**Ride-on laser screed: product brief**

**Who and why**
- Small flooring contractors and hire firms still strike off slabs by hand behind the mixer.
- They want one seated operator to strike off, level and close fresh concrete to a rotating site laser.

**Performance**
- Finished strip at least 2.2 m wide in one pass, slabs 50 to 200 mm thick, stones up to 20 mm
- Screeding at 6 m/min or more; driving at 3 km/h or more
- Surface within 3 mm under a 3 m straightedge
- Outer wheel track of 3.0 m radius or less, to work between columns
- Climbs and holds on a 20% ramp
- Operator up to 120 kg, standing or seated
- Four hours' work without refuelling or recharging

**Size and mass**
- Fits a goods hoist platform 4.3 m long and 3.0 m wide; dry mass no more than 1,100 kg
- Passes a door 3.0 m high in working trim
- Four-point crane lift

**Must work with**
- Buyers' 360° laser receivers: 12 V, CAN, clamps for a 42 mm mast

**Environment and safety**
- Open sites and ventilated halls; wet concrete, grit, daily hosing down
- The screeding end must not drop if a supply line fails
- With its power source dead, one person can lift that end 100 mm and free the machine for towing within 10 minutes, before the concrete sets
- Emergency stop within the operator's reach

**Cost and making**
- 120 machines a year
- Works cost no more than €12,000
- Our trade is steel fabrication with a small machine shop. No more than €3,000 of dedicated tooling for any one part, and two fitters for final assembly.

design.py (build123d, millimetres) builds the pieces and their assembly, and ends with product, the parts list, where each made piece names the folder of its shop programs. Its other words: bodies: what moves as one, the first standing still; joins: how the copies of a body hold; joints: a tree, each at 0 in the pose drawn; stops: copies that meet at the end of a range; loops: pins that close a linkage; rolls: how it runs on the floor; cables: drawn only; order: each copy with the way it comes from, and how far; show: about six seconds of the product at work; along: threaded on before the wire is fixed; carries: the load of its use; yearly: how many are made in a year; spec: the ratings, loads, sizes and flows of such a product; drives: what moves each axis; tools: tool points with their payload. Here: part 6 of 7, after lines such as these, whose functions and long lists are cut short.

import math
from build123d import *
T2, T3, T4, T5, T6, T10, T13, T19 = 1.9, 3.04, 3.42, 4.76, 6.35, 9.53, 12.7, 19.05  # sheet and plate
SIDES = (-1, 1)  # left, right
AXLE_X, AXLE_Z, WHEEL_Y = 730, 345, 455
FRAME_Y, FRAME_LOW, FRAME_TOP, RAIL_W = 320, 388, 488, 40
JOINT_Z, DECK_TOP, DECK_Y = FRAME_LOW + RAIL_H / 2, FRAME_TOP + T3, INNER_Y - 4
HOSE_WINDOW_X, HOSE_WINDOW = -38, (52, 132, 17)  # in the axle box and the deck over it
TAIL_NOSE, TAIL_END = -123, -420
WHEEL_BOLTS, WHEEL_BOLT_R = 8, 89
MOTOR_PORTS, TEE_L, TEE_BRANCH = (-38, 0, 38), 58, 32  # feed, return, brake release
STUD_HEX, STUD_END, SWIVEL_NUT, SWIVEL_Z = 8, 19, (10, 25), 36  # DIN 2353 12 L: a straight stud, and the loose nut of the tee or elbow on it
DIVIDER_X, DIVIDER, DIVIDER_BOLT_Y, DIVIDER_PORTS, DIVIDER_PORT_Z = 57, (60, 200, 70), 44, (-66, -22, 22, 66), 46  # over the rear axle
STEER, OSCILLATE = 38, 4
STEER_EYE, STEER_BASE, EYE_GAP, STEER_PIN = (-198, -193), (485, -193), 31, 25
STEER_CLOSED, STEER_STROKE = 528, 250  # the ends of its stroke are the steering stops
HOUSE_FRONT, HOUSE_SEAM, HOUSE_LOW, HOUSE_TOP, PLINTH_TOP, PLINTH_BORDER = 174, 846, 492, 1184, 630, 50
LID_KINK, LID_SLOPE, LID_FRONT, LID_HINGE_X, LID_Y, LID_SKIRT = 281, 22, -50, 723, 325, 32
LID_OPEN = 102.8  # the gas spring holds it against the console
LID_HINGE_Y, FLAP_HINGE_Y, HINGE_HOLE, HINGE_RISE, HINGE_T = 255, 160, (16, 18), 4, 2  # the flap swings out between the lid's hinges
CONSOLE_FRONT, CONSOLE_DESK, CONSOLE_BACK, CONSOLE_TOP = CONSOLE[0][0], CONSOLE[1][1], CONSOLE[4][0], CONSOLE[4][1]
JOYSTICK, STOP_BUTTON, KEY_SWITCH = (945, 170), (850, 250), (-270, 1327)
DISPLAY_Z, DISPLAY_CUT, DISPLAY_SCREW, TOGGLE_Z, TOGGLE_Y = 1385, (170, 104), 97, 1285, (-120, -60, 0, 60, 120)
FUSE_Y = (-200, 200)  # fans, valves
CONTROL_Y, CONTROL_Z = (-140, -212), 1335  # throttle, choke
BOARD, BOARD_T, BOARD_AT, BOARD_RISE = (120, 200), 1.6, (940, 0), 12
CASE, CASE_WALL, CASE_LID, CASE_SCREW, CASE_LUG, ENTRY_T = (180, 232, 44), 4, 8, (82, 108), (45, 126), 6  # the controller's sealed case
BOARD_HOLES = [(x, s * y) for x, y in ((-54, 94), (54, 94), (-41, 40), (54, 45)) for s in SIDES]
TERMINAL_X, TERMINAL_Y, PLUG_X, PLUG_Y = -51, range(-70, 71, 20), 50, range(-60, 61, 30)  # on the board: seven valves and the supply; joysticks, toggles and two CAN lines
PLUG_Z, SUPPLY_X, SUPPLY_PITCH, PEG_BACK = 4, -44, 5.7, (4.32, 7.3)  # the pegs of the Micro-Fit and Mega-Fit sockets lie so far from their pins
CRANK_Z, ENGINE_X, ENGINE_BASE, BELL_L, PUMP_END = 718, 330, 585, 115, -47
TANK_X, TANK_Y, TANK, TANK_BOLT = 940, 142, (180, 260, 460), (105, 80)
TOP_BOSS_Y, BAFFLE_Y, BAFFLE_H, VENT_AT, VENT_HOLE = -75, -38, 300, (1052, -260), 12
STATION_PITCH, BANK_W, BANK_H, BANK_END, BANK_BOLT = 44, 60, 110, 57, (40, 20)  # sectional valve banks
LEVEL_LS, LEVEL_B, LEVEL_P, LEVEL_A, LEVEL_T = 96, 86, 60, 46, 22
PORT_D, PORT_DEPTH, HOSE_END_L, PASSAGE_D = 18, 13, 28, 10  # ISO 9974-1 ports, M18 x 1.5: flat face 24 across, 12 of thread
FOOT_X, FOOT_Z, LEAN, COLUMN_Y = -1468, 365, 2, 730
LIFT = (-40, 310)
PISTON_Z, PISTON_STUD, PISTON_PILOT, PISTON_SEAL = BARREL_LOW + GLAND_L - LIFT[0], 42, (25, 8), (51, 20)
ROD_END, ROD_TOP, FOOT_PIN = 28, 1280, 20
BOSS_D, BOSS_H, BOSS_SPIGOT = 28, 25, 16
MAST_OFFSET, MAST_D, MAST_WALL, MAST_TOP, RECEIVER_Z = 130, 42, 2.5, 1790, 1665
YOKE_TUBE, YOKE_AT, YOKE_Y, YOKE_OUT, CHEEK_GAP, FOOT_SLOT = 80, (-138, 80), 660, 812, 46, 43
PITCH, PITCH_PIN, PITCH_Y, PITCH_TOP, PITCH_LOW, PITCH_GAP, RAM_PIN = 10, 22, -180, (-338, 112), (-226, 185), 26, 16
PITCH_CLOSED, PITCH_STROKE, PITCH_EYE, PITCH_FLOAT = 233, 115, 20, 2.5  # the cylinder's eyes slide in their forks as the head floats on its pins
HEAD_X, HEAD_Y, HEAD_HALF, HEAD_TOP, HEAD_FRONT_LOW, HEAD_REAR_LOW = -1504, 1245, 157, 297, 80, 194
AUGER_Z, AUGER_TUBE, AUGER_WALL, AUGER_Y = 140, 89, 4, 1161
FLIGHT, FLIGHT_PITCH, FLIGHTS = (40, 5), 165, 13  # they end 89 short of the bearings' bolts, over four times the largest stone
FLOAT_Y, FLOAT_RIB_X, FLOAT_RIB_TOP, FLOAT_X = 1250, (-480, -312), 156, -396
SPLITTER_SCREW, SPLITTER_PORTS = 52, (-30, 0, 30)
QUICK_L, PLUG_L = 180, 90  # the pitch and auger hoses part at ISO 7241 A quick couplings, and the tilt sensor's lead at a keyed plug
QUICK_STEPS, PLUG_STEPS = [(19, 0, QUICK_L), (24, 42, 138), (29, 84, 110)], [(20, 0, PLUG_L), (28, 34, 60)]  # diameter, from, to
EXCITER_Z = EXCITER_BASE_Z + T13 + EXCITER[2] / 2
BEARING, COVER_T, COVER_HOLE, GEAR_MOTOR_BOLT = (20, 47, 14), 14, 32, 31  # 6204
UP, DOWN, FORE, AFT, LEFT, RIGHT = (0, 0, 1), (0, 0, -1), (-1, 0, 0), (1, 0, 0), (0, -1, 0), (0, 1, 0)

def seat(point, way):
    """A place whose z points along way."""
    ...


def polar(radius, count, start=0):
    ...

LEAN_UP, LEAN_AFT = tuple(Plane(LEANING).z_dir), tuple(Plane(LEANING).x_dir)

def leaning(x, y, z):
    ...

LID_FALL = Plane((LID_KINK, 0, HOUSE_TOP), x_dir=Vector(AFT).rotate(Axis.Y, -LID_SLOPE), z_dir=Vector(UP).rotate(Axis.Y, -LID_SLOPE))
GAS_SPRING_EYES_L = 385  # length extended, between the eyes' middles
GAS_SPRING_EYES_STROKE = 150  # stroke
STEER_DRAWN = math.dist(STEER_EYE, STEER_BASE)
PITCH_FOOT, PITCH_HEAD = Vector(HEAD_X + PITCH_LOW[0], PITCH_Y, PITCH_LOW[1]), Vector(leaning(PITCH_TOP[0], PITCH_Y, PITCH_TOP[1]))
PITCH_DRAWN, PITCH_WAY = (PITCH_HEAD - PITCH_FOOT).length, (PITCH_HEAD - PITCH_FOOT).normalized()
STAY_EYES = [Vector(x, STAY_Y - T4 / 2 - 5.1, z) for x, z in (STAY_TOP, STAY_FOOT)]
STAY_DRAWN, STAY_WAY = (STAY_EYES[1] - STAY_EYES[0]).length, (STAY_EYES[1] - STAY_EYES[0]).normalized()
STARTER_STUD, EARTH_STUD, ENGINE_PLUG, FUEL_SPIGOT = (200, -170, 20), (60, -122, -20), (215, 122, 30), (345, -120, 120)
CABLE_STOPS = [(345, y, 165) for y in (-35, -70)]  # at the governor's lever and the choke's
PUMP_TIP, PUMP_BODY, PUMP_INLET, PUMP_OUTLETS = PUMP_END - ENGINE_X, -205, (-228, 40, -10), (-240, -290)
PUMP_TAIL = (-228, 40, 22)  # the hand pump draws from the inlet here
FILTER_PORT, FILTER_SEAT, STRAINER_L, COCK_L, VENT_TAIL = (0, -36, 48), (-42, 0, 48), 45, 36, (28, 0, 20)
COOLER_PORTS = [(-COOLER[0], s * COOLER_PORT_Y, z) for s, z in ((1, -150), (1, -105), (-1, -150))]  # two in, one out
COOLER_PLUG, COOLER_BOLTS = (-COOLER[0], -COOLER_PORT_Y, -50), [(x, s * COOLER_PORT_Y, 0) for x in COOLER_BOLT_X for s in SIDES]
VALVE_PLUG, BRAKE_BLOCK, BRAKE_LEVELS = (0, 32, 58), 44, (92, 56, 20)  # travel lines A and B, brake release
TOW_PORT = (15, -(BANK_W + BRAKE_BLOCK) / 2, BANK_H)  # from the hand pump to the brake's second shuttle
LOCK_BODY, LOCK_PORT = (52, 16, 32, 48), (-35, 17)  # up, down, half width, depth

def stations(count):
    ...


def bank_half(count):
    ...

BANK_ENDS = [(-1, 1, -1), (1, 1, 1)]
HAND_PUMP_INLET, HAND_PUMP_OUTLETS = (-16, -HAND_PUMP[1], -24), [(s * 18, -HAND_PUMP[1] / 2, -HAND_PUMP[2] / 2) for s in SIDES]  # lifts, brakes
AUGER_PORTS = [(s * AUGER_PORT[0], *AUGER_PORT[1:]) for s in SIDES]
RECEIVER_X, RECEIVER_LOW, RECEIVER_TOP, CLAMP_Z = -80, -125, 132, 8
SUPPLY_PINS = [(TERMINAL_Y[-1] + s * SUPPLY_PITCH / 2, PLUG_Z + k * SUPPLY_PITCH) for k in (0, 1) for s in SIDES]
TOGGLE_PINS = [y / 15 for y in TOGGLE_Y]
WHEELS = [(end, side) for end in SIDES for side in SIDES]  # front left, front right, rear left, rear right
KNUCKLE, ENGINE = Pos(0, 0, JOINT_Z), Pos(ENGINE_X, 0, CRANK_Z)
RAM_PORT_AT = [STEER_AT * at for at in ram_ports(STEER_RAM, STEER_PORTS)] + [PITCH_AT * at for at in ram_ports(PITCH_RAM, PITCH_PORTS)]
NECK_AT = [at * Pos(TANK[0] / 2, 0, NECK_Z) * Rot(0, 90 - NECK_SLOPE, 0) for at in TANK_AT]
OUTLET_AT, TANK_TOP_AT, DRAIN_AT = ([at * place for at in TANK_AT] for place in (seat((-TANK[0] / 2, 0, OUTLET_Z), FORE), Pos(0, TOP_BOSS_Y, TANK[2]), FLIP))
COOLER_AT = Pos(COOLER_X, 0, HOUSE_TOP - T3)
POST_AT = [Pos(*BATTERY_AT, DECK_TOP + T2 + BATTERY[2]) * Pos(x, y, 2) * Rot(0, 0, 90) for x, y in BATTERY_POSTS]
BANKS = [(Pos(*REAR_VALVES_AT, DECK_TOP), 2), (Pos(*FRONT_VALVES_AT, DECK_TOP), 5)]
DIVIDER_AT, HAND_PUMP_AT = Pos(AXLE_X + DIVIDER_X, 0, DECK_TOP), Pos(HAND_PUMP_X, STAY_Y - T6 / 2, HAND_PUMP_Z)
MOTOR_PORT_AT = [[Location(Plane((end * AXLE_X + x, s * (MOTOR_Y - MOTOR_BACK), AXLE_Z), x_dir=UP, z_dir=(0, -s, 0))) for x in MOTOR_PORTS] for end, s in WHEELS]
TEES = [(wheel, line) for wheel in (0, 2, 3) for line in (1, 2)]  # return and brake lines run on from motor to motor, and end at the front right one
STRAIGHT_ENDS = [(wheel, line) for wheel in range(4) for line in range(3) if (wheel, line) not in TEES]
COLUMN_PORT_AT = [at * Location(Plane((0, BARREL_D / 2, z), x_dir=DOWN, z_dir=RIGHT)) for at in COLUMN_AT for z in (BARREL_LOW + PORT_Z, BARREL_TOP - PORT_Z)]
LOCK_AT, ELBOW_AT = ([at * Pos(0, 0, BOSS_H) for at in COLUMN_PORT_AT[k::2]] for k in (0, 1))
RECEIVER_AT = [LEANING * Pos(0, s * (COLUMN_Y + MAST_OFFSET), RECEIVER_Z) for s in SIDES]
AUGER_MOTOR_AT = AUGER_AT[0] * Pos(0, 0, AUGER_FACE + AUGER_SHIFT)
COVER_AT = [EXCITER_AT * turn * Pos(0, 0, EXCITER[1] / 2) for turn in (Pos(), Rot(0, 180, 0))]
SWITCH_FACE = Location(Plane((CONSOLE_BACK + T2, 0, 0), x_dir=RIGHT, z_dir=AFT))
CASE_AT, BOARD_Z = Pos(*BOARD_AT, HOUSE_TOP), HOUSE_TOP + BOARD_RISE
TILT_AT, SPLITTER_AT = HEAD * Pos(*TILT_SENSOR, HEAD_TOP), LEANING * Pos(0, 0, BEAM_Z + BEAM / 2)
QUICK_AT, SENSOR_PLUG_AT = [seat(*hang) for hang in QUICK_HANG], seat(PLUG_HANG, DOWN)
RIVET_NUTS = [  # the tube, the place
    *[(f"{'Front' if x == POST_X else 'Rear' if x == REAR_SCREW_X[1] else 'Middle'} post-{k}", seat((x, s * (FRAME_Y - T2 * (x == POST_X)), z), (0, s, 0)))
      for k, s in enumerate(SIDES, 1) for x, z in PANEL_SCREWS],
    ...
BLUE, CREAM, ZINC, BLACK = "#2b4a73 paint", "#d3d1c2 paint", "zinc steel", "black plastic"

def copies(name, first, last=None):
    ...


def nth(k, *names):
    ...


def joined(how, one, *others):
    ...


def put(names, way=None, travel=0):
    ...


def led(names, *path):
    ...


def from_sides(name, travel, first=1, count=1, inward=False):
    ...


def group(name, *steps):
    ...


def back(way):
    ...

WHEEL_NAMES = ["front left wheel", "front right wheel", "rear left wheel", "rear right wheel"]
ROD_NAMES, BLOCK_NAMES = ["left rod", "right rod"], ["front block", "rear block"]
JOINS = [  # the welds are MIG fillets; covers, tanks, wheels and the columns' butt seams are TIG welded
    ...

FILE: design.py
    *[join for k in (1, 2) for join in [
        *joined("weld", f"Axle box back-{k}", f"Axle box-{k}", *copies("Motor plate", 2 * k - 1, 2 * k)),
        *[[f"Axle rib-{2 * k - j}", wall, "weld"] for j in (0, 1) for wall in nth(k, "Axle box", "Axle box back")],
        *joined("weld", f"Rear rail-{k}", "Axle box-2", "Cross tube-1", "Fork plate-1", "Fork plate-2", *nth(k, "Rail cap", "Front post")),
        *joined("weld", f"Fork web-{k}", "Fork plate-1", "Fork plate-2", "Cross tube-1"),
        *joined("weld", f"Fork packer-{k}", *nth(k, "Fork plate", "Fork ear")),
        *joined("weld", f"Tail rail-{k}", "Axle box back-2", "Tail tube-1", *nth(k, "Middle post", "Plinth side")),
        *joined("weld", f"Middle post-{k}", "Top deck-1", *nth(k, "Eye pad", "Plinth side")),
        *joined("weld", f"Rear post-{k}", "Top deck-1", "Tail tube-1", *nth(k, "Footboard gusset", "Plinth side")),
        *joined("weld", f"Eye pad-{k}", f"Lifting eye-{k + 2}"),
        *joined("weld", f"Footboard gusset-{k}", "Tail tube-1", "Tread-1"),
        *joined("weld", f"Seat arm-{k}", "Tail tube-1", "Tread-1", "Seat socket-1", "Tow lug-1"),
        *joined("weld", f"Front rail-{k}", "Axle box back-1", "Tail plate-1", "Tail plate-2", f"Rail cap-{k + 2}", f"Hood tab-{2 * k}"),
        *joined("weld", f"Roll block-{k}", "Tail plate-1", "Tail plate-2"),
        *joined("weld", f"Tail web-{k}", "Tail plate-1", "Tail plate-2", "Roll block-1", "Roll block-2"),
        *joined("weld", f"Portal post-{k}", "Axle box-1", *nth(k, "Arm tube", "Brace")),
        *joined("weld", f"Portal strut-{k}", *nth(k, "Portal post", "Front rail")),
        *joined("weld", f"Arm tube-{k}", "Portal tie-1", "Beam-1", *nth(k, "Brace", "Arm plate", "Lifting eye")),
        *joined("weld", "Beam-1", f"Arm plate-{k}", *copies("Column plate", 2 * k - 1, 2 * k)),
        *joined("weld", f"Steering arm-{k}", "Knuckle housing-1", "Knuckle nose-1"),
        *joined("weld", f"Tank front-{k}", *nth(k, "Tank back", "Tank boss")),
        *joined("weld", f"Tank back-{k}", *nth(k, "Tank foot", "Filler neck"), f"Tank boss-{k + 2}", f"Tank boss-{k + 4}"),
        *joined("weld", f"Console side-{k}", "Console shell-1", "Switch panel-1", "Console bar-1", "Console bar-2"),
        *joined("weld", f"Cover cheek-{k}", "Hose cover-1"),
        *joined("weld", f"Barrel foot-{k}", f"Barrel-{k}", f"Port boss-{2 * k - 1}", *copies("Barrel pad", 2 * k - 1, 2 * k)),
        *joined("weld", f"Barrel top-{k}", f"Barrel-{k}", f"Port boss-{2 * k}"),
        *joined("press", f"Barrel foot-{k}", f"Rod seal-{k}"), *joined("press", f"Gland-{k}", f"Rod seal-{k + 2}"),
        *joined("weld", f"Mast arm-{k}", *nth(k, "Mast", "Mast gusset")),
        *joined("weld", f"Mast-{k}", f"Mast gusset-{k}"),
        *joined("weld", "Yoke tube-1", *nth(k, "Yoke plate", "Pitch arm")),
        *joined("weld", f"Foot cheek-{k}", "Yoke plate-1", "Pivot plate-1"),
        *joined("weld", f"Slotted cheek-{k}", "Yoke plate-2", "Pivot plate-2"),
        *joined("weld", "Auger housing-1", *nth(k, "Housing end", "Housing rib", "Pivot bracket", "Pitch lug")),
        *joined("weld", "Stiffener-1", *nth(k, "Pivot bracket", "Pitch lug")),
        *joined("weld", "Float plate-1", *nth(k, "Float rib", "Float end")),
        *joined("weld", f"Float rib-{k}", "Float bridge-1", "Float bridge-2", "Exciter base-1", "Float top-1"),
        *joined("weld", "Float top-1", f"Float bridge-{k}"),
        *[[wall, other, "weld"] for wall in nth(k, "Float bulkhead", "Pocket wall") for other in ("Float plate-1", "Float rib-1", "Float rib-2", "Float top-1")],  # tight all round
        *joined("weld", f"Pocket wall-{k}", "Exciter base-1"),
        *joined("weld", f"Hanger-{k}", *copies("Hanger gusset", 2 * k - 1, 2 * k)),
        *joined("weld", f"Bearing carrier-{k}", *copies("Carrier gusset", 2 * k - 1, 2 * k)),
        *joined("weld", "Auger housing-1", f"Hanger pad-{k}", *copies("Corner rib", 2 * k - 1, 2 * k)),
        *joined("press", "Knuckle housing-1", *nth(k, "Kingpin bearing cup", "Kingpin seal")),
        *joined("press", f"Roll block-{k}", f"Roll bush-{k}"),
        *joined("press", f"Foot cheek-{k}", f"Foot bush-{k}"), *joined("press", f"Pivot plate-{k}", f"Pitch bush-{k}"),
        *joined("press", f"Mast-{k}", f"Mast plug-{k}"),
        *joined("press", f"Exciter cover-{k}", f"Exciter bearing outer ring-{k}"),
    ]],

    *[join for k in range(1, 5) for join in joined("weld", f"Hub-{k}", f"Hub flange-{k}") + joined("weld", f"Rim-{k}", f"Spoke plate-{k}")],
    *[[f"Rim-{k}", f"Tyre-{k}", "press"] for k in range(1, 5)],  # levered over the flange, and bonded to the seat as well
    *[[tube, f"Rivet nut-{k}", "crimp"] for k, (tube, _) in enumerate(RIVET_NUTS, 1)],
    *joined("weld", "Tank back-2", "Tank baffle-1"),
    *joined("weld", "Knuckle nose-1", "Roll journal-1"), *joined("weld", "Lid-1", "Lid skirt-1", "Stay tab-1"), *joined("weld", "Front post-2", "Stay bracket-1", "Hand pump bracket-1"),
    *joined("weld", "Front hood-1", "Hood back-1"),
    *joined("weld", "Console shell-1", "Switch panel-1"), *joined("weld", "Auger housing-1", "Stiffener-1"),
    *joined("weld", "Corner plate-1", "Auger housing-1", "Corner rib-1", "Corner rib-4"),
    *joined("weld", "Plough-1", *copies("Plough rib", 1, 4)), *joined("weld", "Auger tube-1", "Auger stub-1", "Tail stub-1", *copies("Flight", 1, FLIGHTS)),
    *joined("weld", "Battery tray-1", "Rear deck-1", *copies("Battery stud", 1, 2)), *joined("clamp", "Battery-1", "Plus clamp-1", "Minus clamp-1"),
    *joined("press", "Exciter cover-2", "Blanking cap-1"), *joined("press", "Exciter shaft-1", "Exciter bearing inner ring-1"),
]


def hinge(name, on, moves, at, axis, limits=None, **more):
    return {"name": name, "type": "hinge", "on": on, "moves": moves, "at": list(at), "axis": list(axis), **({"range": list(limits)} if limits else {}), **more}


def slide(name, on, moves, at, axis, limits):
    return {"name": name, "type": "slide", "on": on, "moves": moves, "at": list(at), "axis": list(axis), "range": list(limits)}


JOINTS = [
    hinge("crank", "rear frame", "crank", (ENGINE_X, 0, CRANK_Z), AFT),
    hinge("lid", "rear frame", "lid", (LID_HINGE_X, 0, HOUSE_TOP + HINGE_RISE), RIGHT, (0, LID_OPEN), holds_by=["Lid stay-1", "Lid stay rod-1"]),
    hinge("stay swing", "lid", "stay tube", STAY_EYES[0], RIGHT),
    slide("stay", "stay tube", "stay rod", STAY_EYES[1], STAY_WAY, (GAS_SPRING_EYES_L - GAS_SPRING_EYES_STROKE - STAY_DRAWN, GAS_SPRING_EYES_L - STAY_DRAWN)),
    hinge("steering", "rear frame", "knuckle", (0, 0, JOINT_Z), UP, (-STEER, STEER)),
    hinge("steering cylinder swing", "rear frame", "steering barrel", (*STEER_BASE, JOINT_Z), UP),
    slide("steering cylinder", "steering barrel", "steering rod", (*STEER_EYE, JOINT_Z), FORE, (STEER_CLOSED - STEER_DRAWN, STEER_CLOSED + STEER_STROKE - STEER_DRAWN)),
    hinge("oscillation", "knuckle", "front frame", (TAIL_NOSE, 0, JOINT_Z), AFT, (-OSCILLATE, OSCILLATE), holds_by="load", after={"left lift": 220, "right lift": 220}),  # on rough ground, head raised
    *[hinge(name, "front frame" if end < 0 else "rear frame", name, (end * AXLE_X, side * WHEEL_Y, AXLE_Z), RIGHT) for name, (end, side) in zip(WHEEL_NAMES, WHEELS)],
    *[slide(name, "front frame", rod, leaning(0, s * COLUMN_Y, PISTON_Z), LEAN_UP, LIFT) for name, rod, s in zip(("left lift", "right lift"), ROD_NAMES, SIDES)],
    hinge("head roll", "left rod", "yoke", leaning(0, -COLUMN_Y, 0), LEAN_AFT),
    *[slide(f"{name} slot", "yoke", name, leaning(s * (CHEEK_GAP + T13) / 2, COLUMN_Y, 0), RIGHT, (-2, FOOT_SLOT)) for name, s in zip(BLOCK_NAMES, SIDES)],
    hinge("head pitch", "yoke", "head", (FOOT_X, 0, FOOT_Z), RIGHT, (-PITCH, PITCH)),
    hinge("pitch cylinder swing", "head", "pitch barrel", PITCH_FOOT, RIGHT),
    slide("pitch cylinder", "pitch barrel", "pitch rod", PITCH_HEAD, PITCH_WAY, (PITCH_CLOSED - PITCH_DRAWN, PITCH_CLOSED + PITCH_STROKE - PITCH_DRAWN)),
    hinge("auger", "head", "auger", (HEAD_X, 0, AUGER_Z), RIGHT),
    hinge("exciter", "head", "exciter", (HEAD_X + FLOAT_X, 0, EXCITER_Z), RIGHT),
]

# Torques and forces at 140 bar (rated) and 180 bar (peak), less friction; a cylinder's are those of its rod side on its shortest lever.
# A cylinder's brake is its seated load-holding valve: the lock valve on each column, the pilot checks in the steering and pitch sections.
DRIVES = [
    *[{"joint": name, "by": nth(k, "Wheel motor", "Wheel motor shaft"), "rated": 560, "peak": 700, "speed": 150, "brake": True} for k, name in enumerate(WHEEL_NAMES, 1)],
    {"joint": "steering", "by": ["Steering cylinder-1", "Steering cylinder rod-1"], "rated": 1400, "peak": 1800, "speed": 20, "brake": True},
    *[{"joint": name, "by": nth(k, "Barrel", "Piston"), "rated": 19000, "peak": 24500, "speed": 80, "brake": True} for k, name in enumerate(("left lift", "right lift"), 1)],
    {"joint": "head pitch", "by": ["Pitch cylinder-1", "Pitch cylinder rod-1"], "rated": 1050, "peak": 1350, "speed": 8, "brake": True},
    {"joint": "auger", "by": ["Auger motor-1", "Auger motor shaft-1"], "rated": 190, "peak": 240, "speed": 1080},
    {"joint": "exciter", "by": ["Exciter motor-1", "Exciter motor shaft-1"], "rated": 2.2, "peak": 3, "speed": 21600},
]


# Supply: a 12 V 35 Ah battery, charged at 18 A by the engine's alternator.
#   Starter rail, 12 V 150 A: plus clamp to starter, engine block to minus clamp, 25 mm2.
#   Key rail, 12 V 30 A, 4 mm2: fuse on the plus clamp to key switch, on to the engine plug (start; ignition, by way of the stop button's second contact) and the board's J1.2
#     (5 V regulator; CAN devices, 13 W); J1.1 returns to the minus clamp.
#   Valve rail, 12 V 10.5 A: from J1.4 through a 15 A fuse and the stop button to J1.3, then through the board's high-side switch, which opens if a coil's current isn't the one asked for.
#     The stop button centres every valve and stops the engine.
#   Fan rail, 12 V 6.7 A: from the key switch through a 15 A fuse to the oil cooler's thermostat and fans, and back to the minus clamp.
#   Valves, two 1.5 A coils each on the board's MOSFETs, with a shunt and an amplifier for current control (2 mA a count): J2 steering, J3 travel, J4 right lift, J5 left lift, J6 exciter, J7 pitch, J8 auger.
#   Inputs: J9 travel joystick, J13 steering joystick, J11 five toggles; CAN on J10 to the display, and on J12 to the splitter, both receivers and the tilt sensor.
#     The board and the splitter each end the bus with 120 ohm.
# Engine speed: the throttle knob sets the governor by a Bowden cable, from 1,400 rpm for starting and stopping to 3,600 for work; a second cable pulls the choke.
# Oil: tank, strainer, gear pump (36 L/min), both valve banks, cooler, filter. A signal hose joins the banks; the bypass compensator holds the pump 10 bar over the highest load, and unloads it at rest.
#   Flow: screeding takes 31 L/min (travel 5, auger 18, exciter 4.5, levelling 3.5), driving at 3.3 km/h 32. The controller keeps the sum under 35, serves the steering first, and ramps travel over 1 s.
#   Heat: screeding at 90 bar puts 6.2 kW into the pump and 4 kW into the oil, driving at 60 bar 3.8 kW: 31 K over the air.
#   Travel: line A goes through the flow divider to each wheel motor; line B and the brake line run from motor to motor. The shuttle feeds the brake line from between spool and counterbalance valve,
#     so a centred spool vents it to tank whatever the slope, and the brakes fall in.
#   Towing with a dead engine or controller: the hand pump, set to "lifts", feeds the pressure gallery, and with both overrides screwed in 25 strokes raise the head 100.
#     Set to "brakes", it fills the brake line through the second shuttle in about five strokes; the flow divider's bypass is then opened. In "run" its outlets are vented, and the brakes work as before.
#   Pitch: the shock valves let the head swing back at 1.6 kN m, so a bump puts no more than 180 bar on the cylinder; at the end of its stroke the steel takes the rest.
#   The exciter's section passes 4.5 L/min at most (3,750 rpm), and its return isn't throttled; no motor needs a drain line.
REAR, FRONT = "rear frame", "front frame"
HOSE, WRAPPED, PIPE = (13, "black rubber"), (16, "#d9a514 plastic"), (10, BLUE)  # the hoses in the open wear a yellow spiral guard
SUCTION, MAIN, HEAVY, LEAD, CORE, WIRE = ((d, "black rubber") for d in (34, 16, 10, 6, 4.2, 3.5))  # CORE: 4 mm2
PILOT, VENT, BOWDEN = (10, "black rubber"), (8, "black rubber"), (6, BLACK)
LEVELS = (LEVEL_A, LEVEL_B)


def on(body, *points, shift=(0, 0, 0)):
    return [(body, Vector(p) + shift, None) for p in points]


def leaves(body, at, length=0):
    """A cable passes along the z axis of a place."""
    return [(body, (at * Pos(0, 0, length)).position, at.z_axis.direction)]


def enters(body, at, length=0):
    return [(body, (at * Pos(0, 0, length)).position, -at.z_axis.direction)]


def passes(body, at, length):
    return leaves(body, at) + leaves(body, at, length)


def heads(body, point, way):
    return [(body, Vector(point), Vector(way))]


def cable(kind, *runs):
    """Where no heading is given, a cable follows the arc through the points before and after."""
    way = [point for run in runs for point in run]
    legs = [b[1] - a[1] for a, b in zip(way, way[1:])]
    headings = [heading if heading is not None else (legs[k - 1] / legs[k - 1].length ** 2 + legs[k] / legs[k].length ** 2).normalized() for k, (_, _, heading) in enumerate(way)]
    return {"d": kind[0], "finish": kind[1], "through": [[body, [round(v, 1) for v in p], [round(v, 3) for v in heading]] for (body, p, _), heading in zip(way, headings)]}


def in_line(at, steps, finish):  # a coupling or plug that hangs in its hose or lead, and is drawn as part of it
    return [cable((d, finish), leaves(FRONT, at, start), leaves(FRONT, at, end)) for d, start, end in steps]


def work_port(block, station, k):
    at, count = BANKS[block]
    return at * seat((stations(count)[station], -BANK_W / 2 - HOSE_END_L, LEVELS[k]), LEFT)


def divider_port(k):
    return DIVIDER_AT * seat((-DIVIDER[0] / 2 - 22, DIVIDER_PORTS[k], DIVIDER_PORT_Z), FORE)


def axle_window(end, y):
    return seat((end * AXLE_X + HOSE_WINDOW_X, y, FRAME_TOP - 8), UP)


def at_motor(wheel, line):
    """The free end of a straight fitting, or the branch of a tee."""
    at = MOTOR_PORT_AT[wheel][line]
    return at * seat((TEE_BRANCH, 0, SWIVEL_Z), AFT) if (wheel, line) in TEES else at * Pos(0, 0, HOSE_END_L)


def across_axle(wheel, line):
    """From the left motor to the right one, with a bow."""
    body, left, right = (FRONT, REAR)[wheel // 2], MOTOR_PORT_AT[wheel][line], MOTOR_PORT_AT[wheel + 1][line]
    return leaves(body, left, TEE_L) + heads(body, (left.position.X, 0, AXLE_Z - 18), RIGHT) + enters(body, right, TEE_L if (wheel + 1, line) in TEES else HOSE_END_L)


def to_front_motor(y, wheel, line):
    """Under the engine, over the joint and down into the front axle box."""
    return (heads(REAR, (540, y, 535), FORE) + on(REAR, (300, y, 525)) + over_joint(y, 528) + on(FRONT, (-400, y, 515)) + heads(FRONT, (-715, y, 532), FORE)
            + enters(FRONT, axle_window(-1, y)) + enters(FRONT, at_motor(wheel, line)))


def over_joint(y, z):
    """The slack loop over the kingpin."""
    return on(REAR, (-10, y, z + 62)) + on(FRONT, (-200, 1.5 * y, z))


def through_case(side, y, z=PLUG_Z):
    """From a socket at the board's edge straight out through an entry frame."""
    return [point for x in (BOARD[0] / 2, CASE[0] / 2 + ENTRY_T) for point in heads(REAR, (BOARD_AT[0] + side * x, BOARD_AT[1] + y, BOARD_Z + BOARD_T + z), (side, 0, 0))]


def into_case(side, y, z=PLUG_Z):
    return [(body, point, -way) for body, point, way in through_case(side, y, z)[::-1]]


def bundle(k):
    return 0, 8 * (k // 3 - 1), 10 * (k % 3 - 1)


def down_the_wall(k):
    """The harness from the console to the travel valves; k counts its leads."""
    return on(REAR, (815 + 8 * (k % 3), 170 + 12 * (k // 3), 1200)) + on(REAR, (780, 240, 1095), (690, 285, 920), (580, 292, 780), shift=bundle(k))


def to_the_front(k):
    _, y, z = bundle(k)
    return down_the_wall(k) + on(REAR, (380, 290, 745), (200, 240, 690), (80, 125, 655), shift=bundle(k)) + over_joint(55 + y, 585 + z)


def valve_plug(block, station):
    at, count = BANKS[block]
    return at * Pos(stations(count)[station], 0, BANK_H) * seat(VALVE_PLUG, RIGHT)


def from_terminal(k):
    return through_case(-1, TERMINAL_Y[k]) + on(REAR, (808 + 2 * k, TERMINAL_Y[k] + 22, 1238), (806 + 3 * k, 135, 1292 - 8 * k))


def switch_back(y, z, depth):
    return SWITCH_FACE * seat((y, z, -depth), DOWN)


def from_head_valve(station, k):
    """Out of a work port of the head's valve bank, and under the covers to the back of the beam."""
    port_at = work_port(1, station, k)
    x, _, z = port_at.position
    y, spread = 28 - 35 * station, 130 - 90 * station
    last = (-1330, spread, 808 + 22 * k) if station < 4 else (-1300, spread, 770 + 22 * k)  # the auger's hoses go under the beam
    return leaves(FRONT, port_at) + on(FRONT, (x - 60 - 18 * station, y, z + 6), (-860, (y + spread) / 2, 660 + 26 * k), (-1070, spread, 785 + 22 * k), last)


def lift_hoses(side):
    station, y = (0, 130) if side > 0 else (1, 40)
    lock, upper = LOCK_AT[side > 0], COLUMN_PORT_AT[side + 2]
    ports = sorted((lock * Pos(LOCK_PORT[0], s * LOCK_PORT[1], LOCK_BODY[3] + 26) for s in SIDES), key=lambda at: at.position.X)
    rise = 45 * (side < 0)  # over the hoses of the head
    return [
        cable(HOSE, from_head_valve(station, 0), on(FRONT, (-1420, y + side * 45, 865 + rise), (-1475, side * 330, 880 + rise)), enters(FRONT, ports[0])),
        cable(HOSE, from_head_valve(station, 1), on(FRONT, (-1400, y + side * 40, 885 + rise), (-1445, side * 330, 902 + rise)), enters(FRONT, ports[1])),
        cable(PIPE, leaves(FRONT, upper * seat((28, 0, BOSS_H + SWIVEL_Z), AFT)), enters(FRONT, lock * seat((-LOCK_BODY[0], 0, SWIVEL_Z), FORE), 22))]


def over_beam(y, k):
    return on(FRONT, (-1420, y, 856 + 20 * k), (-1560, y, 858 + 20 * k))


PUMP_OUT = [ENGINE * seat((x, 0, 70), UP) for x in PUMP_OUTLETS]
HAND_PUMP_OUT = [HAND_PUMP_AT * seat(p, DOWN) * Pos(0, 0, 26) for p in HAND_PUMP_OUTLETS]
COOLER_PORT_AT, FAN_PLUG = [COOLER_AT * seat(p, FORE) * Pos(0, 0, 26) for p in COOLER_PORTS], COOLER_AT * seat(COOLER_PLUG, FORE) * Pos(0, 0, 20)
FUSE_BACK = [[switch_back(y + dy, TOGGLE_Z, 45) for dy in (-3, 3)] for y in FUSE_Y]
EXCITER_PORT_AT = [COVER_AT[0] * seat((0, 56, COVER_T + z), RIGHT) for z in (30, 62)]
AUGER_PORT_AT = [AUGER_MOTOR_AT * seat(p, RIGHT) * Pos(0, 0, 100) for p in AUGER_PORTS]
KEY_BACK = [switch_back(KEY_SWITCH[0] + y, KEY_SWITCH[1] + z, 45) for y, z in polar(6, 4, 45)]
STOP_BACK = [seat((STOP_BUTTON[0] + x, STOP_BUTTON[1] + y, CONSOLE_DESK - 45), DOWN) for x, y in ((-6, -3), (6, -3), (0, 6))]
SUPPLY = [into_case(-1, y, z) for y, z in SUPPLY_PINS]
GALLERY_AT = [[at * seat((s * (bank_half(count) + HOSE_END_L), 0, z), (s, 0, 0)) for s, z in zip(ends, (LEVEL_P, LEVEL_T, LEVEL_LS))] for (at, count), ends in zip(BANKS, BANK_ENDS)]
TRAVEL_AT = [BANKS[0][0] * seat((bank_half(2) + HOSE_END_L, -(BANK_W + BRAKE_BLOCK) / 2, z), AFT) for z in BRAKE_LEVELS]
LANES = (12, 33, 52)  # in the axles' windows: feed, return, brake release

CABLES = [
    # oil and fuel
    cable(SUCTION, leaves(REAR, OUTLET_AT[1], BOSS_H + STRAINER_L), on(REAR, (590, 158, 612), (430, 156, 620)), heads(REAR, (250, 174, 683), (-0.94, 0, 0.34)), enters(REAR, ENGINE * seat(PUMP_INLET, RIGHT), 14)),
    cable(HEAVY, leaves(REAR, OUTLET_AT[0], BOSS_H + COCK_L), heads(REAR, (752, -134, 592), UP), on(REAR, (756, -116, 780)), enters(REAR, ENGINE * seat(FUEL_SPIGOT, AFT), 20)),
    cable(VENT, leaves(REAR, TANK_TOP_AT[0] * Pos(0, 0, BOSS_H) * seat(VENT_TAIL, AFT)), on(REAR, (1020, -245, 985)), *[heads(REAR, (*VENT_AT, z), DOWN) for z in (920, FRAME_LOW)]),  # it ends in the open, under the frame
    cable(WRAPPED, leaves(REAR, PUMP_OUT[0]), on(REAR, (125, 70, 858), (200, 190, 790), (245, 245, 630)), enters(REAR, GALLERY_AT[0][0])),
    cable(WRAPPED, leaves(REAR, PUMP_OUT[1]), on(REAR, (50, 62, 853), (70, 124, 790), (76, 90, 690)), over_joint(20, 560), enters(FRONT, GALLERY_AT[1][0])),
    cable(MAIN, leaves(REAR, GALLERY_AT[0][1]), on(REAR, (680, 248, 570), (750, 240, 760), (790, 222, 960)), enters(REAR, COOLER_PORT_AT[0])),
    cable(WRAPPED, leaves(REAR, COOLER_PORT_AT[1]), on(REAR, (860, 200, 1072), (770, 170, 980), (745, 170, 800), (680, 195, 680), (540, 208, 660), (450, 214, 645), (330, 200, 620), (190, 130, 585)),
          over_joint(42, 535), enters(FRONT, GALLERY_AT[1][1])),
    cable(PILOT, leaves(REAR, GALLERY_AT[0][2]), on(REAR, (285, 225, 585), (225, 40, 570), (180, 5, 600), (15, 45, 625)), over_joint(38, 560), enters(FRONT, GALLERY_AT[1][2])),  # its bow under the pump pays out at left lock
    cable(MAIN, leaves(REAR, COOLER_PORT_AT[2]), heads(REAR, (TANK_X, -150, 1029), RIGHT), enters(REAR, TANK_TOP_AT[1] * Pos(0, 0, BOSS_H) * seat(FILTER_PORT, LEFT), 30)),
    *[cable(HOSE, leaves(REAR, work_port(0, 0, k)), heads(REAR, (378, 143, 540 + 37 * k), FORE), on(REAR, (335, 135, 556 + 21 * k), (305 - 18 * k, 60, 556 + 22 * k), (310 - 18 * k, -110, 575 + 22 * k),
            (345 + 22 * k, -180, 578 + 22 * k)), enters("steering barrel", RAM_PORT_AT[1 - k], HOSE_END_L)) for k in (0, 1)],
    cable(MAIN, leaves(REAR, TRAVEL_AT[0]), on(REAR, (640, 200, 600), (720, 165, 650), (772, 100, 662)), enters(REAR, DIVIDER_AT * Pos(0, DIVIDER_PORTS[-1], DIVIDER[2]), 22)),
    *[cable(HOSE, leaves(REAR, divider_port(1 + k)), enters(REAR, axle_window(1, s * LANES[0])), enters(REAR, at_motor(2 + k, 0))) for k, s in enumerate(SIDES)],
    *[cable(WRAPPED, leaves(REAR, divider_port(3 * k)), on(REAR, (665, s * 54, 560), (615, s * 20, 556)), to_front_motor(s * LANES[0], k, 0)) for k, s in enumerate(SIDES)],
    cable(MAIN, leaves(REAR, TRAVEL_AT[1]), on(REAR, (640, 160, 540), (678, 95, 532)), enters(REAR, axle_window(1, LANES[1])), enters(REAR, at_motor(3, 1))),
    cable(PILOT, leaves(REAR, TRAVEL_AT[2]), on(REAR, (660, 178, 510), (698, 95, 515)), enters(REAR, axle_window(1, LANES[2])), enters(REAR, at_motor(3, 2))),
    *[cable(kind, across_axle(wheel, line)) for kind, line in ((HOSE, 1), (PILOT, 2)) for wheel in (0, 2)],
    *[cable(kind, leaves(REAR, at_motor(2, line)), leaves(REAR, axle_window(1, -LANES[line])), heads(REAR, (640, -LANES[line], 535), FORE), to_front_motor(-LANES[line], 0, line))
      for kind, line in ((WRAPPED, 1), ((PILOT[0], WRAPPED[1]), 2))],
    cable(HOSE, leaves(REAR, ENGINE * seat(PUMP_TAIL, RIGHT), 18), on(REAR, (122, 105, 752), (235, 140, 840)), enters(REAR, HAND_PUMP_AT * seat(HAND_PUMP_INLET, LEFT), 26)),
    cable(PILOT, leaves(REAR, HAND_PUMP_OUT[0]), on(REAR, (275, 300, 700)), heads(REAR, (268, 285, 565), DOWN), enters(REAR, BANKS[0][0] * seat((-bank_half(2), 0, LEVEL_T), FORE), HOSE_END_L)),
    cable(PILOT, leaves(REAR, HAND_PUMP_OUT[1]), on(REAR, (355, 235, 762), (435, 203, 722)), enters(REAR, BANKS[0][0] * seat(TOW_PORT, UP), HOSE_END_L)),
    *lift_hoses(-1), *lift_hoses(1),
    *[cable(WRAPPED, from_head_valve(2, k), over_beam(-85, k), on(FRONT, (-1740, -100, 815 + 22 * k)), on("head", (-1895 - 15 * k, -110, 715 + 15 * k), (-1990 - 20 * k, -115, 590), (-1985 - 20 * k, -110 - 15 * k, 450),
            (-1920, -96 - 30 * k, 320)), enters("head", EXCITER_PORT_AT[k])) for k in (0, 1)],
    *[cable(WRAPPED, from_head_valve(3, k), over_beam(-150 - 22 * k, 0), passes(FRONT, at, QUICK_L), on("head", (-2062 + 55 * k, -225 - 25 * k, 480 + 15 * k), (-2035 + 45 * k, -200 - 15 * k, 375 + 25 * k)),
            enters("pitch barrel", RAM_PORT_AT[2 + k], HOSE_END_L)) for k, at in enumerate(QUICK_AT[:2])],
    *[cable(WRAPPED, from_head_valve(4, k), on(FRONT, (-1425, -236 + 20 * k, 722), (-1520 - 14 * k, -262 + 14 * k, 722), (-1548 - 19 * k, -335, 726)), passes(FRONT, at, QUICK_L),
            on("head", (-1612, -770, 480), (-1700, -915, 320), (-1765, -985, 225), (-1830, -1040, 222), (-1828, -1105, 290), (-1690, -1225, 358), (-1568, -1312, 358), shift=(-6 * k, 0, 19 * k)),
            enters("head", AUGER_PORT_AT[k])) for k, at in enumerate(QUICK_AT[2:])],
    *[step for at in QUICK_AT for step in in_line(at, QUICK_STEPS, ZINC)],
    # battery and engine
    cable((10, "red rubber"), leaves(REAR, POST_AT[0] * seat((0, 30, 7), RIGHT)), heads(REAR, (490, -250, 680), FORE), heads(REAR, (452, -250, 718), UP), heads(REAR, (490, -248, 754), AFT), enters(REAR, ENGINE * seat(STARTER_STUD, LEFT), 16)),
    cable(HEAVY, leaves(REAR, POST_AT[1] * seat((0, 30, 7), RIGHT)), on(REAR, (600, -282, 705), (470, -290, 700), (400, -225, 698)), enters(REAR, ENGINE * seat(EARTH_STUD, LEFT), 16)),
    cable((6, "red rubber"), leaves(REAR, POST_AT[0] * seat((0, 27, 30), UP)), on(REAR, (600, -255, 810), (740, -245, 980), (830, -220, 1185), (920, -255, 1305)), enters(REAR, KEY_BACK[1])),
    cable(CORE, leaves(REAR, POST_AT[1] * seat((0, 22, 14), UP)), on(REAR, (725, -235, 850), (810, -170, 1185), (798, -90, 1300), (796, 45, 1290), (812, 62, 1220)), SUPPLY[0]),
    cable(LEAD, leaves(REAR, KEY_BACK[0]), on(REAR, (950, -235, 1300), (860, -50, 1290), (835, 90, 1275)), down_the_wall(8)[:-1], on(REAR, (590, 235, 775)), enters(REAR, ENGINE * seat(ENGINE_PLUG, RIGHT), 24)),
    *[cable(BOWDEN, leaves(REAR, switch_back(y, CONTROL_Z, 45)), on(REAR, (945, y + 4, 1318 + 14 * k), (845, -142 - 40 * k, 1215), (815, -118 - 40 * k, 1060)), enters(REAR, ENGINE * seat(stop, AFT), 20))
      for k, (y, stop) in enumerate(zip(CONTROL_Y, CABLE_STOPS))],  # throttle and choke
    # console
    cable(CORE, leaves(REAR, KEY_BACK[2]), on(REAR, (970, -245, 1280), (880, -60, 1275), (830, 55, 1268), (816, 74, 1222)), SUPPLY[1]),
    cable(CORE, leaves(REAR, STOP_BACK[0]), on(REAR, (842, 200, 1270), (836, 90, 1256), (826, 68, 1226)), SUPPLY[2]),
    cable(CORE, leaves(REAR, STOP_BACK[1]), on(REAR, (900, 235, 1275)), enters(REAR, FUSE_BACK[1][1])),
    cable(WIRE, leaves(REAR, STOP_BACK[2]), on(REAR, (890, 240, 1290), (900, 0, 1300), (975, -240, 1320)), enters(REAR, switch_back(*KEY_SWITCH, 45))),
    cable(CORE, leaves(REAR, FUSE_BACK[1][0]), on(REAR, (920, 185, 1262), (842, 112, 1248), (826, 82, 1226)), SUPPLY[3]),
    cable(WIRE, leaves(REAR, KEY_BACK[3]), on(REAR, (1015, -236, 1303)), enters(REAR, FUSE_BACK[0][0])),
    cable(WIRE, leaves(REAR, FUSE_BACK[0][1]), on(REAR, (900, -197, 1265), (845, -197, 1185), (900, -210, 1135)), enters(REAR, Pos(0, 3, 0) * FAN_PLUG)),
    cable(WIRE, leaves(REAR, Pos(0, -3, 0) * FAN_PLUG), on(REAR, (850, -232, 1080), (745, -245, 880)), enters(REAR, POST_AT[1] * seat((0, 16, 14), UP))),
    *[cable(WIRE, leaves(REAR, seat((JOYSTICK[0], s * JOYSTICK[1], CONSOLE_DESK - 45), DOWN)), on(REAR, (985, s * 130, 1268), (1052, s * 70, 1240)), into_case(1, PLUG_Y[2 + 2 * s])) for s in SIDES],
    cable(LEAD, leaves(REAR, switch_back(PLUG_Y[1], DISPLAY_Z - 30, 32)), on(REAR, (1044, PLUG_Y[1], 1310), (1060, PLUG_Y[1], 1240)), into_case(1, PLUG_Y[1])),
    *[cable(WIRE, leaves(REAR, switch_back(y, TOGGLE_Z, 22)), on(REAR, (1066, 0.8 * y, 1268), (1064, 2 * pin_y, 1228)), into_case(1, pin_y)) for y, pin_y in zip(TOGGLE_Y, TOGGLE_PINS)],
    # valves and sensors
    *[cable(LEAD, from_terminal(k), down_the_wall(k), on(REAR, (455 + 44 * k, 308, 705)), enters(REAR, valve_plug(0, k))) for k in (0, 1)],
    *[cable(LEAD, from_terminal(k), to_the_front(k), on(FRONT, (-400, 245 - 8 * k, 625), (-678 + 44 * k, 255 - 8 * k, 659)), enters(FRONT, valve_plug(1, k - 2))) for k in range(2, 7)],
    cable(LEAD, through_case(1, PLUG_Y[3]), on(REAR, (1058, 38, 1238), (1000, 70, 1262), (870, 160, 1250)), to_the_front(7),
          on(FRONT, (-420, 245, 600), (-800, 230, 660), (-1070, 200, 790), (-1290, 90, 785), (-1385, 5, 868)), enters(FRONT, SPLITTER_AT * seat((20, 0, 18), AFT), 22)),
    cable(LEAD, leaves(FRONT, SPLITTER_AT * Pos(0, 0, 52)), on(FRONT, (-1450, -10, 965), (-1375, -60, 940), (-1358, -190, 850)), passes(FRONT, SENSOR_PLUG_AT, PLUG_L),
          on("head", (-1305, -250, 410), (-1385, -298, 352), (-1425, -300, 322)), enters("head", TILT_AT * seat((22, 0, 22), AFT), 22)),
    *in_line(SENSOR_PLUG_AT, PLUG_STEPS, BLACK),
    *[cable((4, "black rubber"), leaves(FRONT, SPLITTER_AT * Pos(0, y, 52)), on(FRONT, (-1495, s * 130, 945), (-1515, s * 560, 930), (-1535, s * 680, 1100)),  # coiled cords
            on(rod, leaning(-36, s * 705, ROD_TOP - 20), leaning(-45, s * (COLUMN_Y + MAST_OFFSET - 20), ROD_TOP + 110)), enters(rod, at * seat((RECEIVER_X, 0, RECEIVER_LOW), DOWN), 22))
      for s, y, rod, at in zip(SIDES, SPLITTER_PORTS[::2], ROD_NAMES, RECEIVER_AT)],
]


def kingpin_bearing_steps(k, way):
    return [put(nth(k, "Kingpin bearing cup", "Kingpin bearing cone"), way, 40), put(f"Kingpin seal-{k}", way, 15), put(f"Kingpin spacer-{k}", way, 15)]


def wheel_steps(k):
    out = (0, WHEELS[k - 1][1], 0)
    ends, studs, tees = ([f"{name}-{n}" for n, (wheel, _) in enumerate(ports, 1) if wheel == k - 1] for name, ports in (("Hose end", STRAIGHT_ENDS), ("Hose stud", TEES), ("Hose tee", TEES)))
    return [
        group(f"motor {k}", put(nth(k, "Wheel motor", "Wheel motor shaft")), *[put(fittings, back(out), 15) for fittings in (ends + studs, tees) if fittings]), put(f"@motor {k}", out, 290),
        put(copies("Wheel motor screw", 4 * k - 3, 4 * k), out, 35),
        group(f"hub {k}", put(f"Hub-{k}"), put(f"Hub flange-{k}", back(out), 65)), put(f"@hub {k}", out, 70), put(f"Hub washer-{k}", out, 10), put(f"Hub bolt-{k}", out, 35),
        group(WHEEL_NAMES[k - 1], put(f"Rim-{k}"), put(f"Spoke plate-{k}", out, 40), put(f"Tyre-{k}", out, 90)), put("@" + WHEEL_NAMES[k - 1], out, 90),
        put(copies("Wheel screw", (k - 1) * WHEEL_BOLTS + 1, k * WHEEL_BOLTS), out, 25), put(f"Hub cap-{k}", out, 30), put(copies("Hub cap screw", 2 * k - 1, 2 * k), out, 55)]


def column_steps(k):
    out, aft, down = (0, SIDES[k - 1], 0), LEAN_AFT if k == 1 else back(LEAN_AFT), back(LEAN_UP)
    return [
        group(f"rod {k}", put(f"Piston-{k}"), put(f"Piston seal-{k}", LEAN_UP, 85), put(f"Upper rod-{k}", LEAN_UP, 50)),
        group(f"gland {k}", put(f"Gland-{k}"), put(f"Rod seal-{k + 2}", LEAN_UP, 40), put(f"Wiper-{k + 2}", LEAN_UP, 12), put(f"Gland O-ring-{k}", down, 90)),
        group(f"column {k}", put(f"Barrel-{k}"), put(f"Barrel foot-{k}", down, 20), put(f"Barrel top-{k}", LEAN_UP, 20), put(f"Barrel pad-{2 * k - 1}", aft, 30), put(f"Barrel pad-{2 * k}", back(aft), 30),
              put(copies("Port boss", 2 * k - 1, 2 * k), back(out), 20), put(f"Guide band-{2 * k}", down, 65), put(f"Rod seal-{k}", down, 40), put(f"Guide band-{2 * k - 1}", down, 25),
              put(f"Wiper-{k}", down, 12), put(f"@rod {k}", LEAN_UP, 600), put(f"Lower rod-{k}", down, 200), put(f"@gland {k}", LEAN_UP, 560),
              put([f"Hose stud-{len(TEES) + k}", f"Lock valve-{k}"], back(out), 15), put(f"Elbow-{k}", back(out), 15)),
        put(f"@column {k}", out, 170), put(copies("Column shim", 2 * k - 1, 2 * k), out, 80),
        put(copies("Column bolt", 8 * k - 7, 8 * k - 4), back(LEAN_AFT), 25), put(copies("Column bolt", 8 * k - 3, 8 * k), LEAN_AFT, 25)]


def mast_steps(k):
    return [
        group(f"mast {k}", put(f"Mast arm-{k}"), put(f"Mast-{k}", LEAN_UP, 30), put(f"Mast gusset-{k}", LEAN_AFT, 40)), put(f"@mast {k}", LEAN_UP, 30), put(f"Mast bolt-{k}", LEAN_UP, 45),
        put(nth(k, "Receiver", "Receiver window"), LEAN_UP, 260), put(f"Clamp knob-{k}", LEAN_AFT, 45), put(f"Mast plug-{k}", LEAN_UP, 20)]


def tank_steps(k, outlet, top, *inside):
    return [group(f"tank {k}", put(f"Tank back-{k}"), *inside, put(f"Tank front-{k}", FORE, 190), put(f"Tank foot-{k}", DOWN, 20), put(f"Filler neck-{k}", AFT, 30), put(f"Tank boss-{k}", FORE, 20),
                  put(f"Tank boss-{k + 2}", UP, 20), put(f"Tank boss-{k + 4}", DOWN, 20), put(outlet, FORE, 170), put(top, UP, 345)),
            led(f"@tank {k}", (0, 0, 60), (-470, 0, 0), (0, 0, 720))]


def rivet_nuts(first, last):
    return put(copies("Rivet nut", first, last), RIVET_NUTS[first - 1][1].z_axis.direction, 16)


def mount_parts(name, k):
    return [f"{name} plate-{2 * k - 1}", f"{name} rubber-{k}", f"{name} plate-{2 * k}"]


NECK_WAY = tuple(NECK_AT[0].z_axis.direction)

LID_UP = tuple(LID_FALL.z_dir)
ORDER = [
    group("rear frame", put("Axle box-2"), put(copies("Axle rib", 3, 4), AFT, 170), put("Axle box back-2", AFT, 30), *from_sides("Motor plate", 30, 3), put(copies("Rear rail", 1, 2), FORE, 30), put("Cross tube-1", UP, 120), put(copies("Steering lug", 1, 2), FORE, 30),
          put("Fork plate-1", DOWN, 30), put(copies("Fork web", 1, 2), UP, 120), put("Fork plate-2", UP, 30),
          *[put(f"Fork {name}-{k}", way, 30) for k, way in ((1, DOWN), (2, UP)) for name in ("packer", "ear")], put(copies("Rail cap", 1, 2), FORE, 20), put(copies("Tail rail", 1, 2), AFT, 30),
          put("Tail tube-1", AFT, 30), put("Rear deck-1", UP, 30), put("Battery tray-1", UP, 30), put(copies("Battery stud", 1, 2), UP, 30),
          put([c for k in (1, 2) for c in nth(k, "Front post", "Middle post", "Rear post")], UP, 30), put("Top deck-1", UP, 30), put(["Stay bracket-1", "Hand pump bracket-1"], RIGHT, 30),
          *from_sides("Plinth side", 30), *from_sides("Eye pad", 30), *from_sides("Lifting eye", 30, 3), put(copies("Seat arm", 1, 2), AFT, 30), put("Seat socket-1", UP, 130),
          put("Tow lug-1", DOWN, 30), put("Tread-1", UP, 250), *from_sides("Footboard gusset", 30), put("Plinth back-1", UP, 170)),
    put("@rear frame"), rivet_nuts(1, 13), rivet_nuts(14, 26), rivet_nuts(27, 32), put(["Hose grommet-2", "Vent grommet-1", *copies("Harness grommet", 1, 2)], UP, 15),
    put(nth(1, "Steering cylinder", "Steering cylinder rod"), FORE, 480), put(["Steering pin-1", *copies("Hose end", 7, 8)], UP, 80), put("Steering pin washer-1", DOWN, 30), put("Steering pin nut-1", DOWN, 30),
    group("journal", put("Knuckle nose-1"), put("Roll journal-1", FORE, 30)),
    group("knuckle", put("Knuckle housing-1"), put("Steering arm-1", DOWN, 60), put("Steering arm-2", UP, 60), put("@journal", FORE, 170),
          *kingpin_bearing_steps(1, DOWN), put("Kingpin sleeve-1", UP, 95), *kingpin_bearing_steps(2, UP),
          put("Grease nipple-1", RIGHT, 25)),
    put("@knuckle", FORE, 140), put("Kingpin-1", DOWN, 180), put("Kingpin spacer-3", UP, 32), put("Kingpin nut-1", UP, 25), put("Steering pin-2", UP, 80), put("Steering pin washer-2", DOWN, 30),
    put("Steering pin nut-2", DOWN, 30), put("Thrust washer-1", FORE, 220),
    group("front frame", put("Axle box-1"), put(copies("Axle rib", 1, 2), AFT, 170), put("Axle box back-1", AFT, 30), *from_sides("Motor plate", 30), put(copies("Front rail", 1, 2), AFT, 30), put("Tail plate-1", DOWN, 30), put(copies("Roll block", 1, 2), UP, 100),
          put(copies("Tail web", 1, 2), UP, 100), put("Tail plate-2", UP, 30), put(copies("Rail cap", 3, 4), AFT, 20), put("Front deck-1", UP, 30), put(copies("Hood tab", 1, 4), UP, 30), put(copies("Portal post", 1, 2), FORE, 40),
          put(copies("Arm tube", 1, 2), UP, 30), *from_sides("Brace", 60), put(copies("Portal strut", 1, 2), (1, 0, 1), 60), put("Portal tie-1", UP, 60), put("Beam-1", FORE, 30), *from_sides("Arm plate", 400), *from_sides("Lifting eye", 30),
          put(["Column plate-1", "Column plate-4"], LEAN_AFT, 30), put(["Column plate-2", "Column plate-3"], back(LEAN_AFT), 30), put("Roll bush-1", AFT, 45), led("Roll bush-2", (-150, 0, 0), (0, 0, -120))),
    put("@front frame", FORE, 240), rivet_nuts(39, 42), put("Hose grommet-1", UP, 15),
    *[led(names, (-150, 0, 0), (0, 0, -120)) for names in ("Thrust washer-2", "Stop bar-1", "Stop washer-1", "Stop bolt-1")],
    group("filter head", put("Return filter-1"), put("Filter lock nut-1", DOWN, 355)),
    *tank_steps(1, "Fuel cock-1", "Vent valve-1"), *tank_steps(2, "Suction strainer-1", "@filter head", put("Tank baffle-1", FORE, 190)),
    put(copies("Deck bolt", 1, 8), UP, 25), put(copies("Deck nut", 1, 8) + copies("Tank plug", 1, 2), DOWN, 20), put("Filter element-1", FORE, 20),
    led("Flow divider-1", (0, 0, 90), (-300, 0, 0), (0, 0, 640)), put(copies("Divider bolt", 1, 2), DOWN, 25),
    put("Oil cooler-1", AFT, 110), put(copies("Cooler bolt", 1, 4), UP, 20),
    put("Controller case-1", UP, 20), put(copies("Case screw", 5, 8), UP, 20), put(copies("Case nut", 1, 4), DOWN, 15),
    put("Controller board-1", UP, 40), put(copies("Board screw", 1, len(BOARD_HOLES)), UP, 40), put("Case lid-1", UP, 20), put(copies("Case screw", 1, 4), UP, 20),
    group("console", put("Console shell-1"), put("Switch panel-1", AFT, 30), put(copies("Console bar", 1, 2), DOWN, 50), *from_sides("Console side", 30), rivet_nuts(33, 36), rivet_nuts(37, 38),
          put(copies("Joystick", 1, 2) + ["Stop button-1"], UP, 55), put(copies("Joystick nut", 1, 2) + ["Switch nut-1"], DOWN, 55),
          put([*nth(1, "Key switch", "Display", "Throttle control", "Choke control"), *copies("Fuse holder", 1, 2)], AFT, 55), led(copies("Control nut", 1, 2), (-80, 0, 0), (0, 0, -200)),
          led(copies("Toggle switch", 1, 5) + copies("Fuse holder nut", 1, 2) + ["Switch nut-2"], (-80, 0, 0), (0, 0, -200)), put(copies("Toggle nut", 1, 5) + copies("Display screw", 1, 2), AFT, 35),
          led(copies("Display nut", 1, 2), (-60, 0, 0), (0, 0, -250)),
          put("Service flap-1", FORE, 20), put(copies("Flap screw", 1, 2), FORE, 25), *[put(nth(k, "Hinge fixed leaf", "Hinge moving leaf"), FORE, 20) for k in (3, 4)],
          put(copies("Hinge screw", 9, 16), FORE, 15), led(copies("Hinge nut", 9, 16), (40, 0, 0), (0, 0, -200))),
    put("@console", UP, 60), put(copies("Console bolt", 1, 4), DOWN, 25),
    *[led(name, (0, 0, 200), (-20, 0, 0), (0, -250, 0)) for name in nth(1, "Battery", "Battery strap")],
    *[led(f"Deck nut-{k}", (0, 0, 260), (0, -200, 0)) for k in (9, 10)], put(nth(1, "Plus clamp", "Minus clamp"), UP, 20),
    *[put(mount_parts("Mount", k), UP, 35) for k in range(1, 5)], put(copies("Mount nut", 1, 4), DOWN, 30),
    group("power unit", put(nth(1, "Engine", "Engine cowl", "Silencer", "Crankshaft")), put("Engine bed-1", DOWN, 30), put(copies("Engine bolt", 1, 4), DOWN, 30), put("Pump coupling-1", FORE, 55),
          put("Coupling set screw-1", RIGHT, 25), put("Bell housing-1", FORE, 115), put(copies("Bell housing bolt", 1, 4), FORE, 35), put(nth(1, "Pump", "Pump shaft"), FORE, 45),
          put(copies("Pump screw", 1, 2), FORE, 30), put("Coupling set screw-2", RIGHT, 70)),
    led("@power unit", (0, 0, 35), (-90, 0, 0), (0, 0, 700)), *[led(nth(k, "Mount nut") + nth(k + 2, "Mount nut"), (0, 0, 26), (-105, 0, 0), (0, s * 300, 0)) for k, s in zip((5, 6), SIDES)],
    led("Travel valve bank-1", (0, 0, 10), (0, 200, 0)), put("Head valve bank-1", UP, 30), put(copies("Manifold bolt", 1, 4), DOWN, 20),
    led("Hand pump-1", (0, -40, 0), (0, 0, 400)), put(copies("Hand pump bolt", 1, 2), RIGHT, 25),
    put("Nose panel-1", FORE, 330), put("Left panel-1", LEFT, 30), put("Right panel-1", RIGHT, 30),
    group("lid", put("Lid-1"), put("Lid skirt-1", DOWN, 40), put(copies("Lid knob", 1, 2), LID_UP, 15), put(copies("Lid knob nut", 1, 2), back(LID_UP), 15), put("Stay tab-1", DOWN, 40),
          put(nth(1, "Lid stay", "Lid stay rod"), DOWN, 50), led("Stay screw-1", (0, -30, 0), (0, 0, -40)), led("Stay nut-1", (0, 9, 0), (0, 0, -40)),
          *[put(nth(k, "Hinge fixed leaf", "Hinge moving leaf"), UP, 20) for k in (1, 2)], put([f"Hinge screw-{k}" for k in (1, 2, 5, 6)], UP, 15), put([f"Hinge nut-{k}" for k in (1, 2, 5, 6)], DOWN, 12)),
    put("@lid", UP, 60), put([f"Hinge screw-{k}" for k in (3, 4, 7, 8)], UP, 15), led([f"Hinge nut-{k}" for k in (3, 4, 7, 8)], (0, 0, -20), (200, 0, 0), (0, 600, 0)),
    led("Stay screw-2", (0, -60, 0), (550, 0, 0), (0, 200, 0)), led("Stay nut-2", (0, 9, 0), (60, 0, 0), (0, 0, -45), (0, -80, 0), (490, 0, 0), (0, 200, 0)),
    *from_sides("Quarter panel", 30), *from_sides("Panel screw", 25, 1, 13), put("Back panel-1", NECK_WAY, 80), put(copies("Panel screw", 27, 32), AFT, 25),
    put("Filler cap-1", NECK_WAY, 20), put("Oil cap-1", NECK_WAY, 270),
    *[step for k in range(1, 5) for step in wheel_steps(k)],
    *column_steps(1), *column_steps(2),
    group("yoke", put("Yoke tube-1"), *from_sides("Yoke plate", 30), put(copies("Foot cheek", 1, 2), LEFT, 30), put(copies("Slotted cheek", 1, 2), RIGHT, 30), *from_sides("Pivot plate", 30),
          put(copies("Pitch arm", 1, 2), LEAN_UP, 80), put("Foot bush-1", LEAN_AFT, 20), put("Foot bush-2", back(LEAN_AFT), 20), *from_sides("Pitch bush", 20)),
    *[group(f"bearing {k}", put(f"Bearing carrier-{k}"), put(copies("Carrier gusset", 2 * k - 1, 2 * k), (0, -1, -1), 40), put(nth(k, "Auger bearing housing", "Auger bearing outer ring", "Auger bearing inner ring"), way, 110),
            put(copies("Auger bearing bolt", 2 * k - 1, 2 * k), back(way), 45), put(copies("Auger bearing nut", 2 * k - 1, 2 * k), way, 25)) for k, way in ((1, LEFT), (2, RIGHT))],
    group("auger", put("Auger tube-1"), *[put(f"Flight-{k}", RIGHT, 2500 - (k - 1) * FLIGHT_PITCH) for k in range(1, FLIGHTS + 1)], put("Auger stub-1", LEFT, 30), put("Tail stub-1", RIGHT, 30),
          put("@bearing 1", LEFT, 120), put("@bearing 2", RIGHT, 120), *from_sides("Auger circlip", 50),
          put("Auger coupling-1", LEFT, 40), put("Coupling bolt-1", DOWN, 70), put(["Coupling nut-1", "Auger set screw-1"], UP, 25)),
    group("auger drive", put("Auger motor plate-1"), put(nth(1, "Auger motor", "Auger motor shaft"), LEFT, 65), put(copies("Auger hose end", 1, 2), UP, 15), put(copies("Auger motor screw", 1, 2), LEFT, 30)),
    group("plough", put("Plough-1"), put(copies("Plough rib", 1, 4), AFT, 60)),
    *[group(f"cover {k}", put(f"Exciter cover-{k}"), put(nth(k, "Exciter bearing outer ring", "Exciter bearing inner ring"), way, 20), put(f"Exciter O-ring-{k}", way, 15)) for k, way in ((1, RIGHT), (2, LEFT))],
    group("exciter", put("Exciter shaft-1"), put("Exciter weight-1", LEFT, 100), put("Weight set screw-1", DOWN, 30), put("@cover 1", LEFT, 30), put("Exciter housing-1", RIGHT, 120), put("@cover 2", RIGHT, 30),
          *from_sides("Exciter cover screw", 30, 1, 4),
          put(nth(1, "Exciter motor", "Exciter motor shaft"), LEFT, 20), put(copies("Exciter motor screw", 1, 2), LEFT, 20), put("Blanking cap-1", RIGHT, 15)),
    *[group(f"hanger {k}", put(f"Hanger-{k}"), put(copies("Hanger gusset", 2 * k - 1, 2 * k), UP, 100)) for k in (1, 2)],
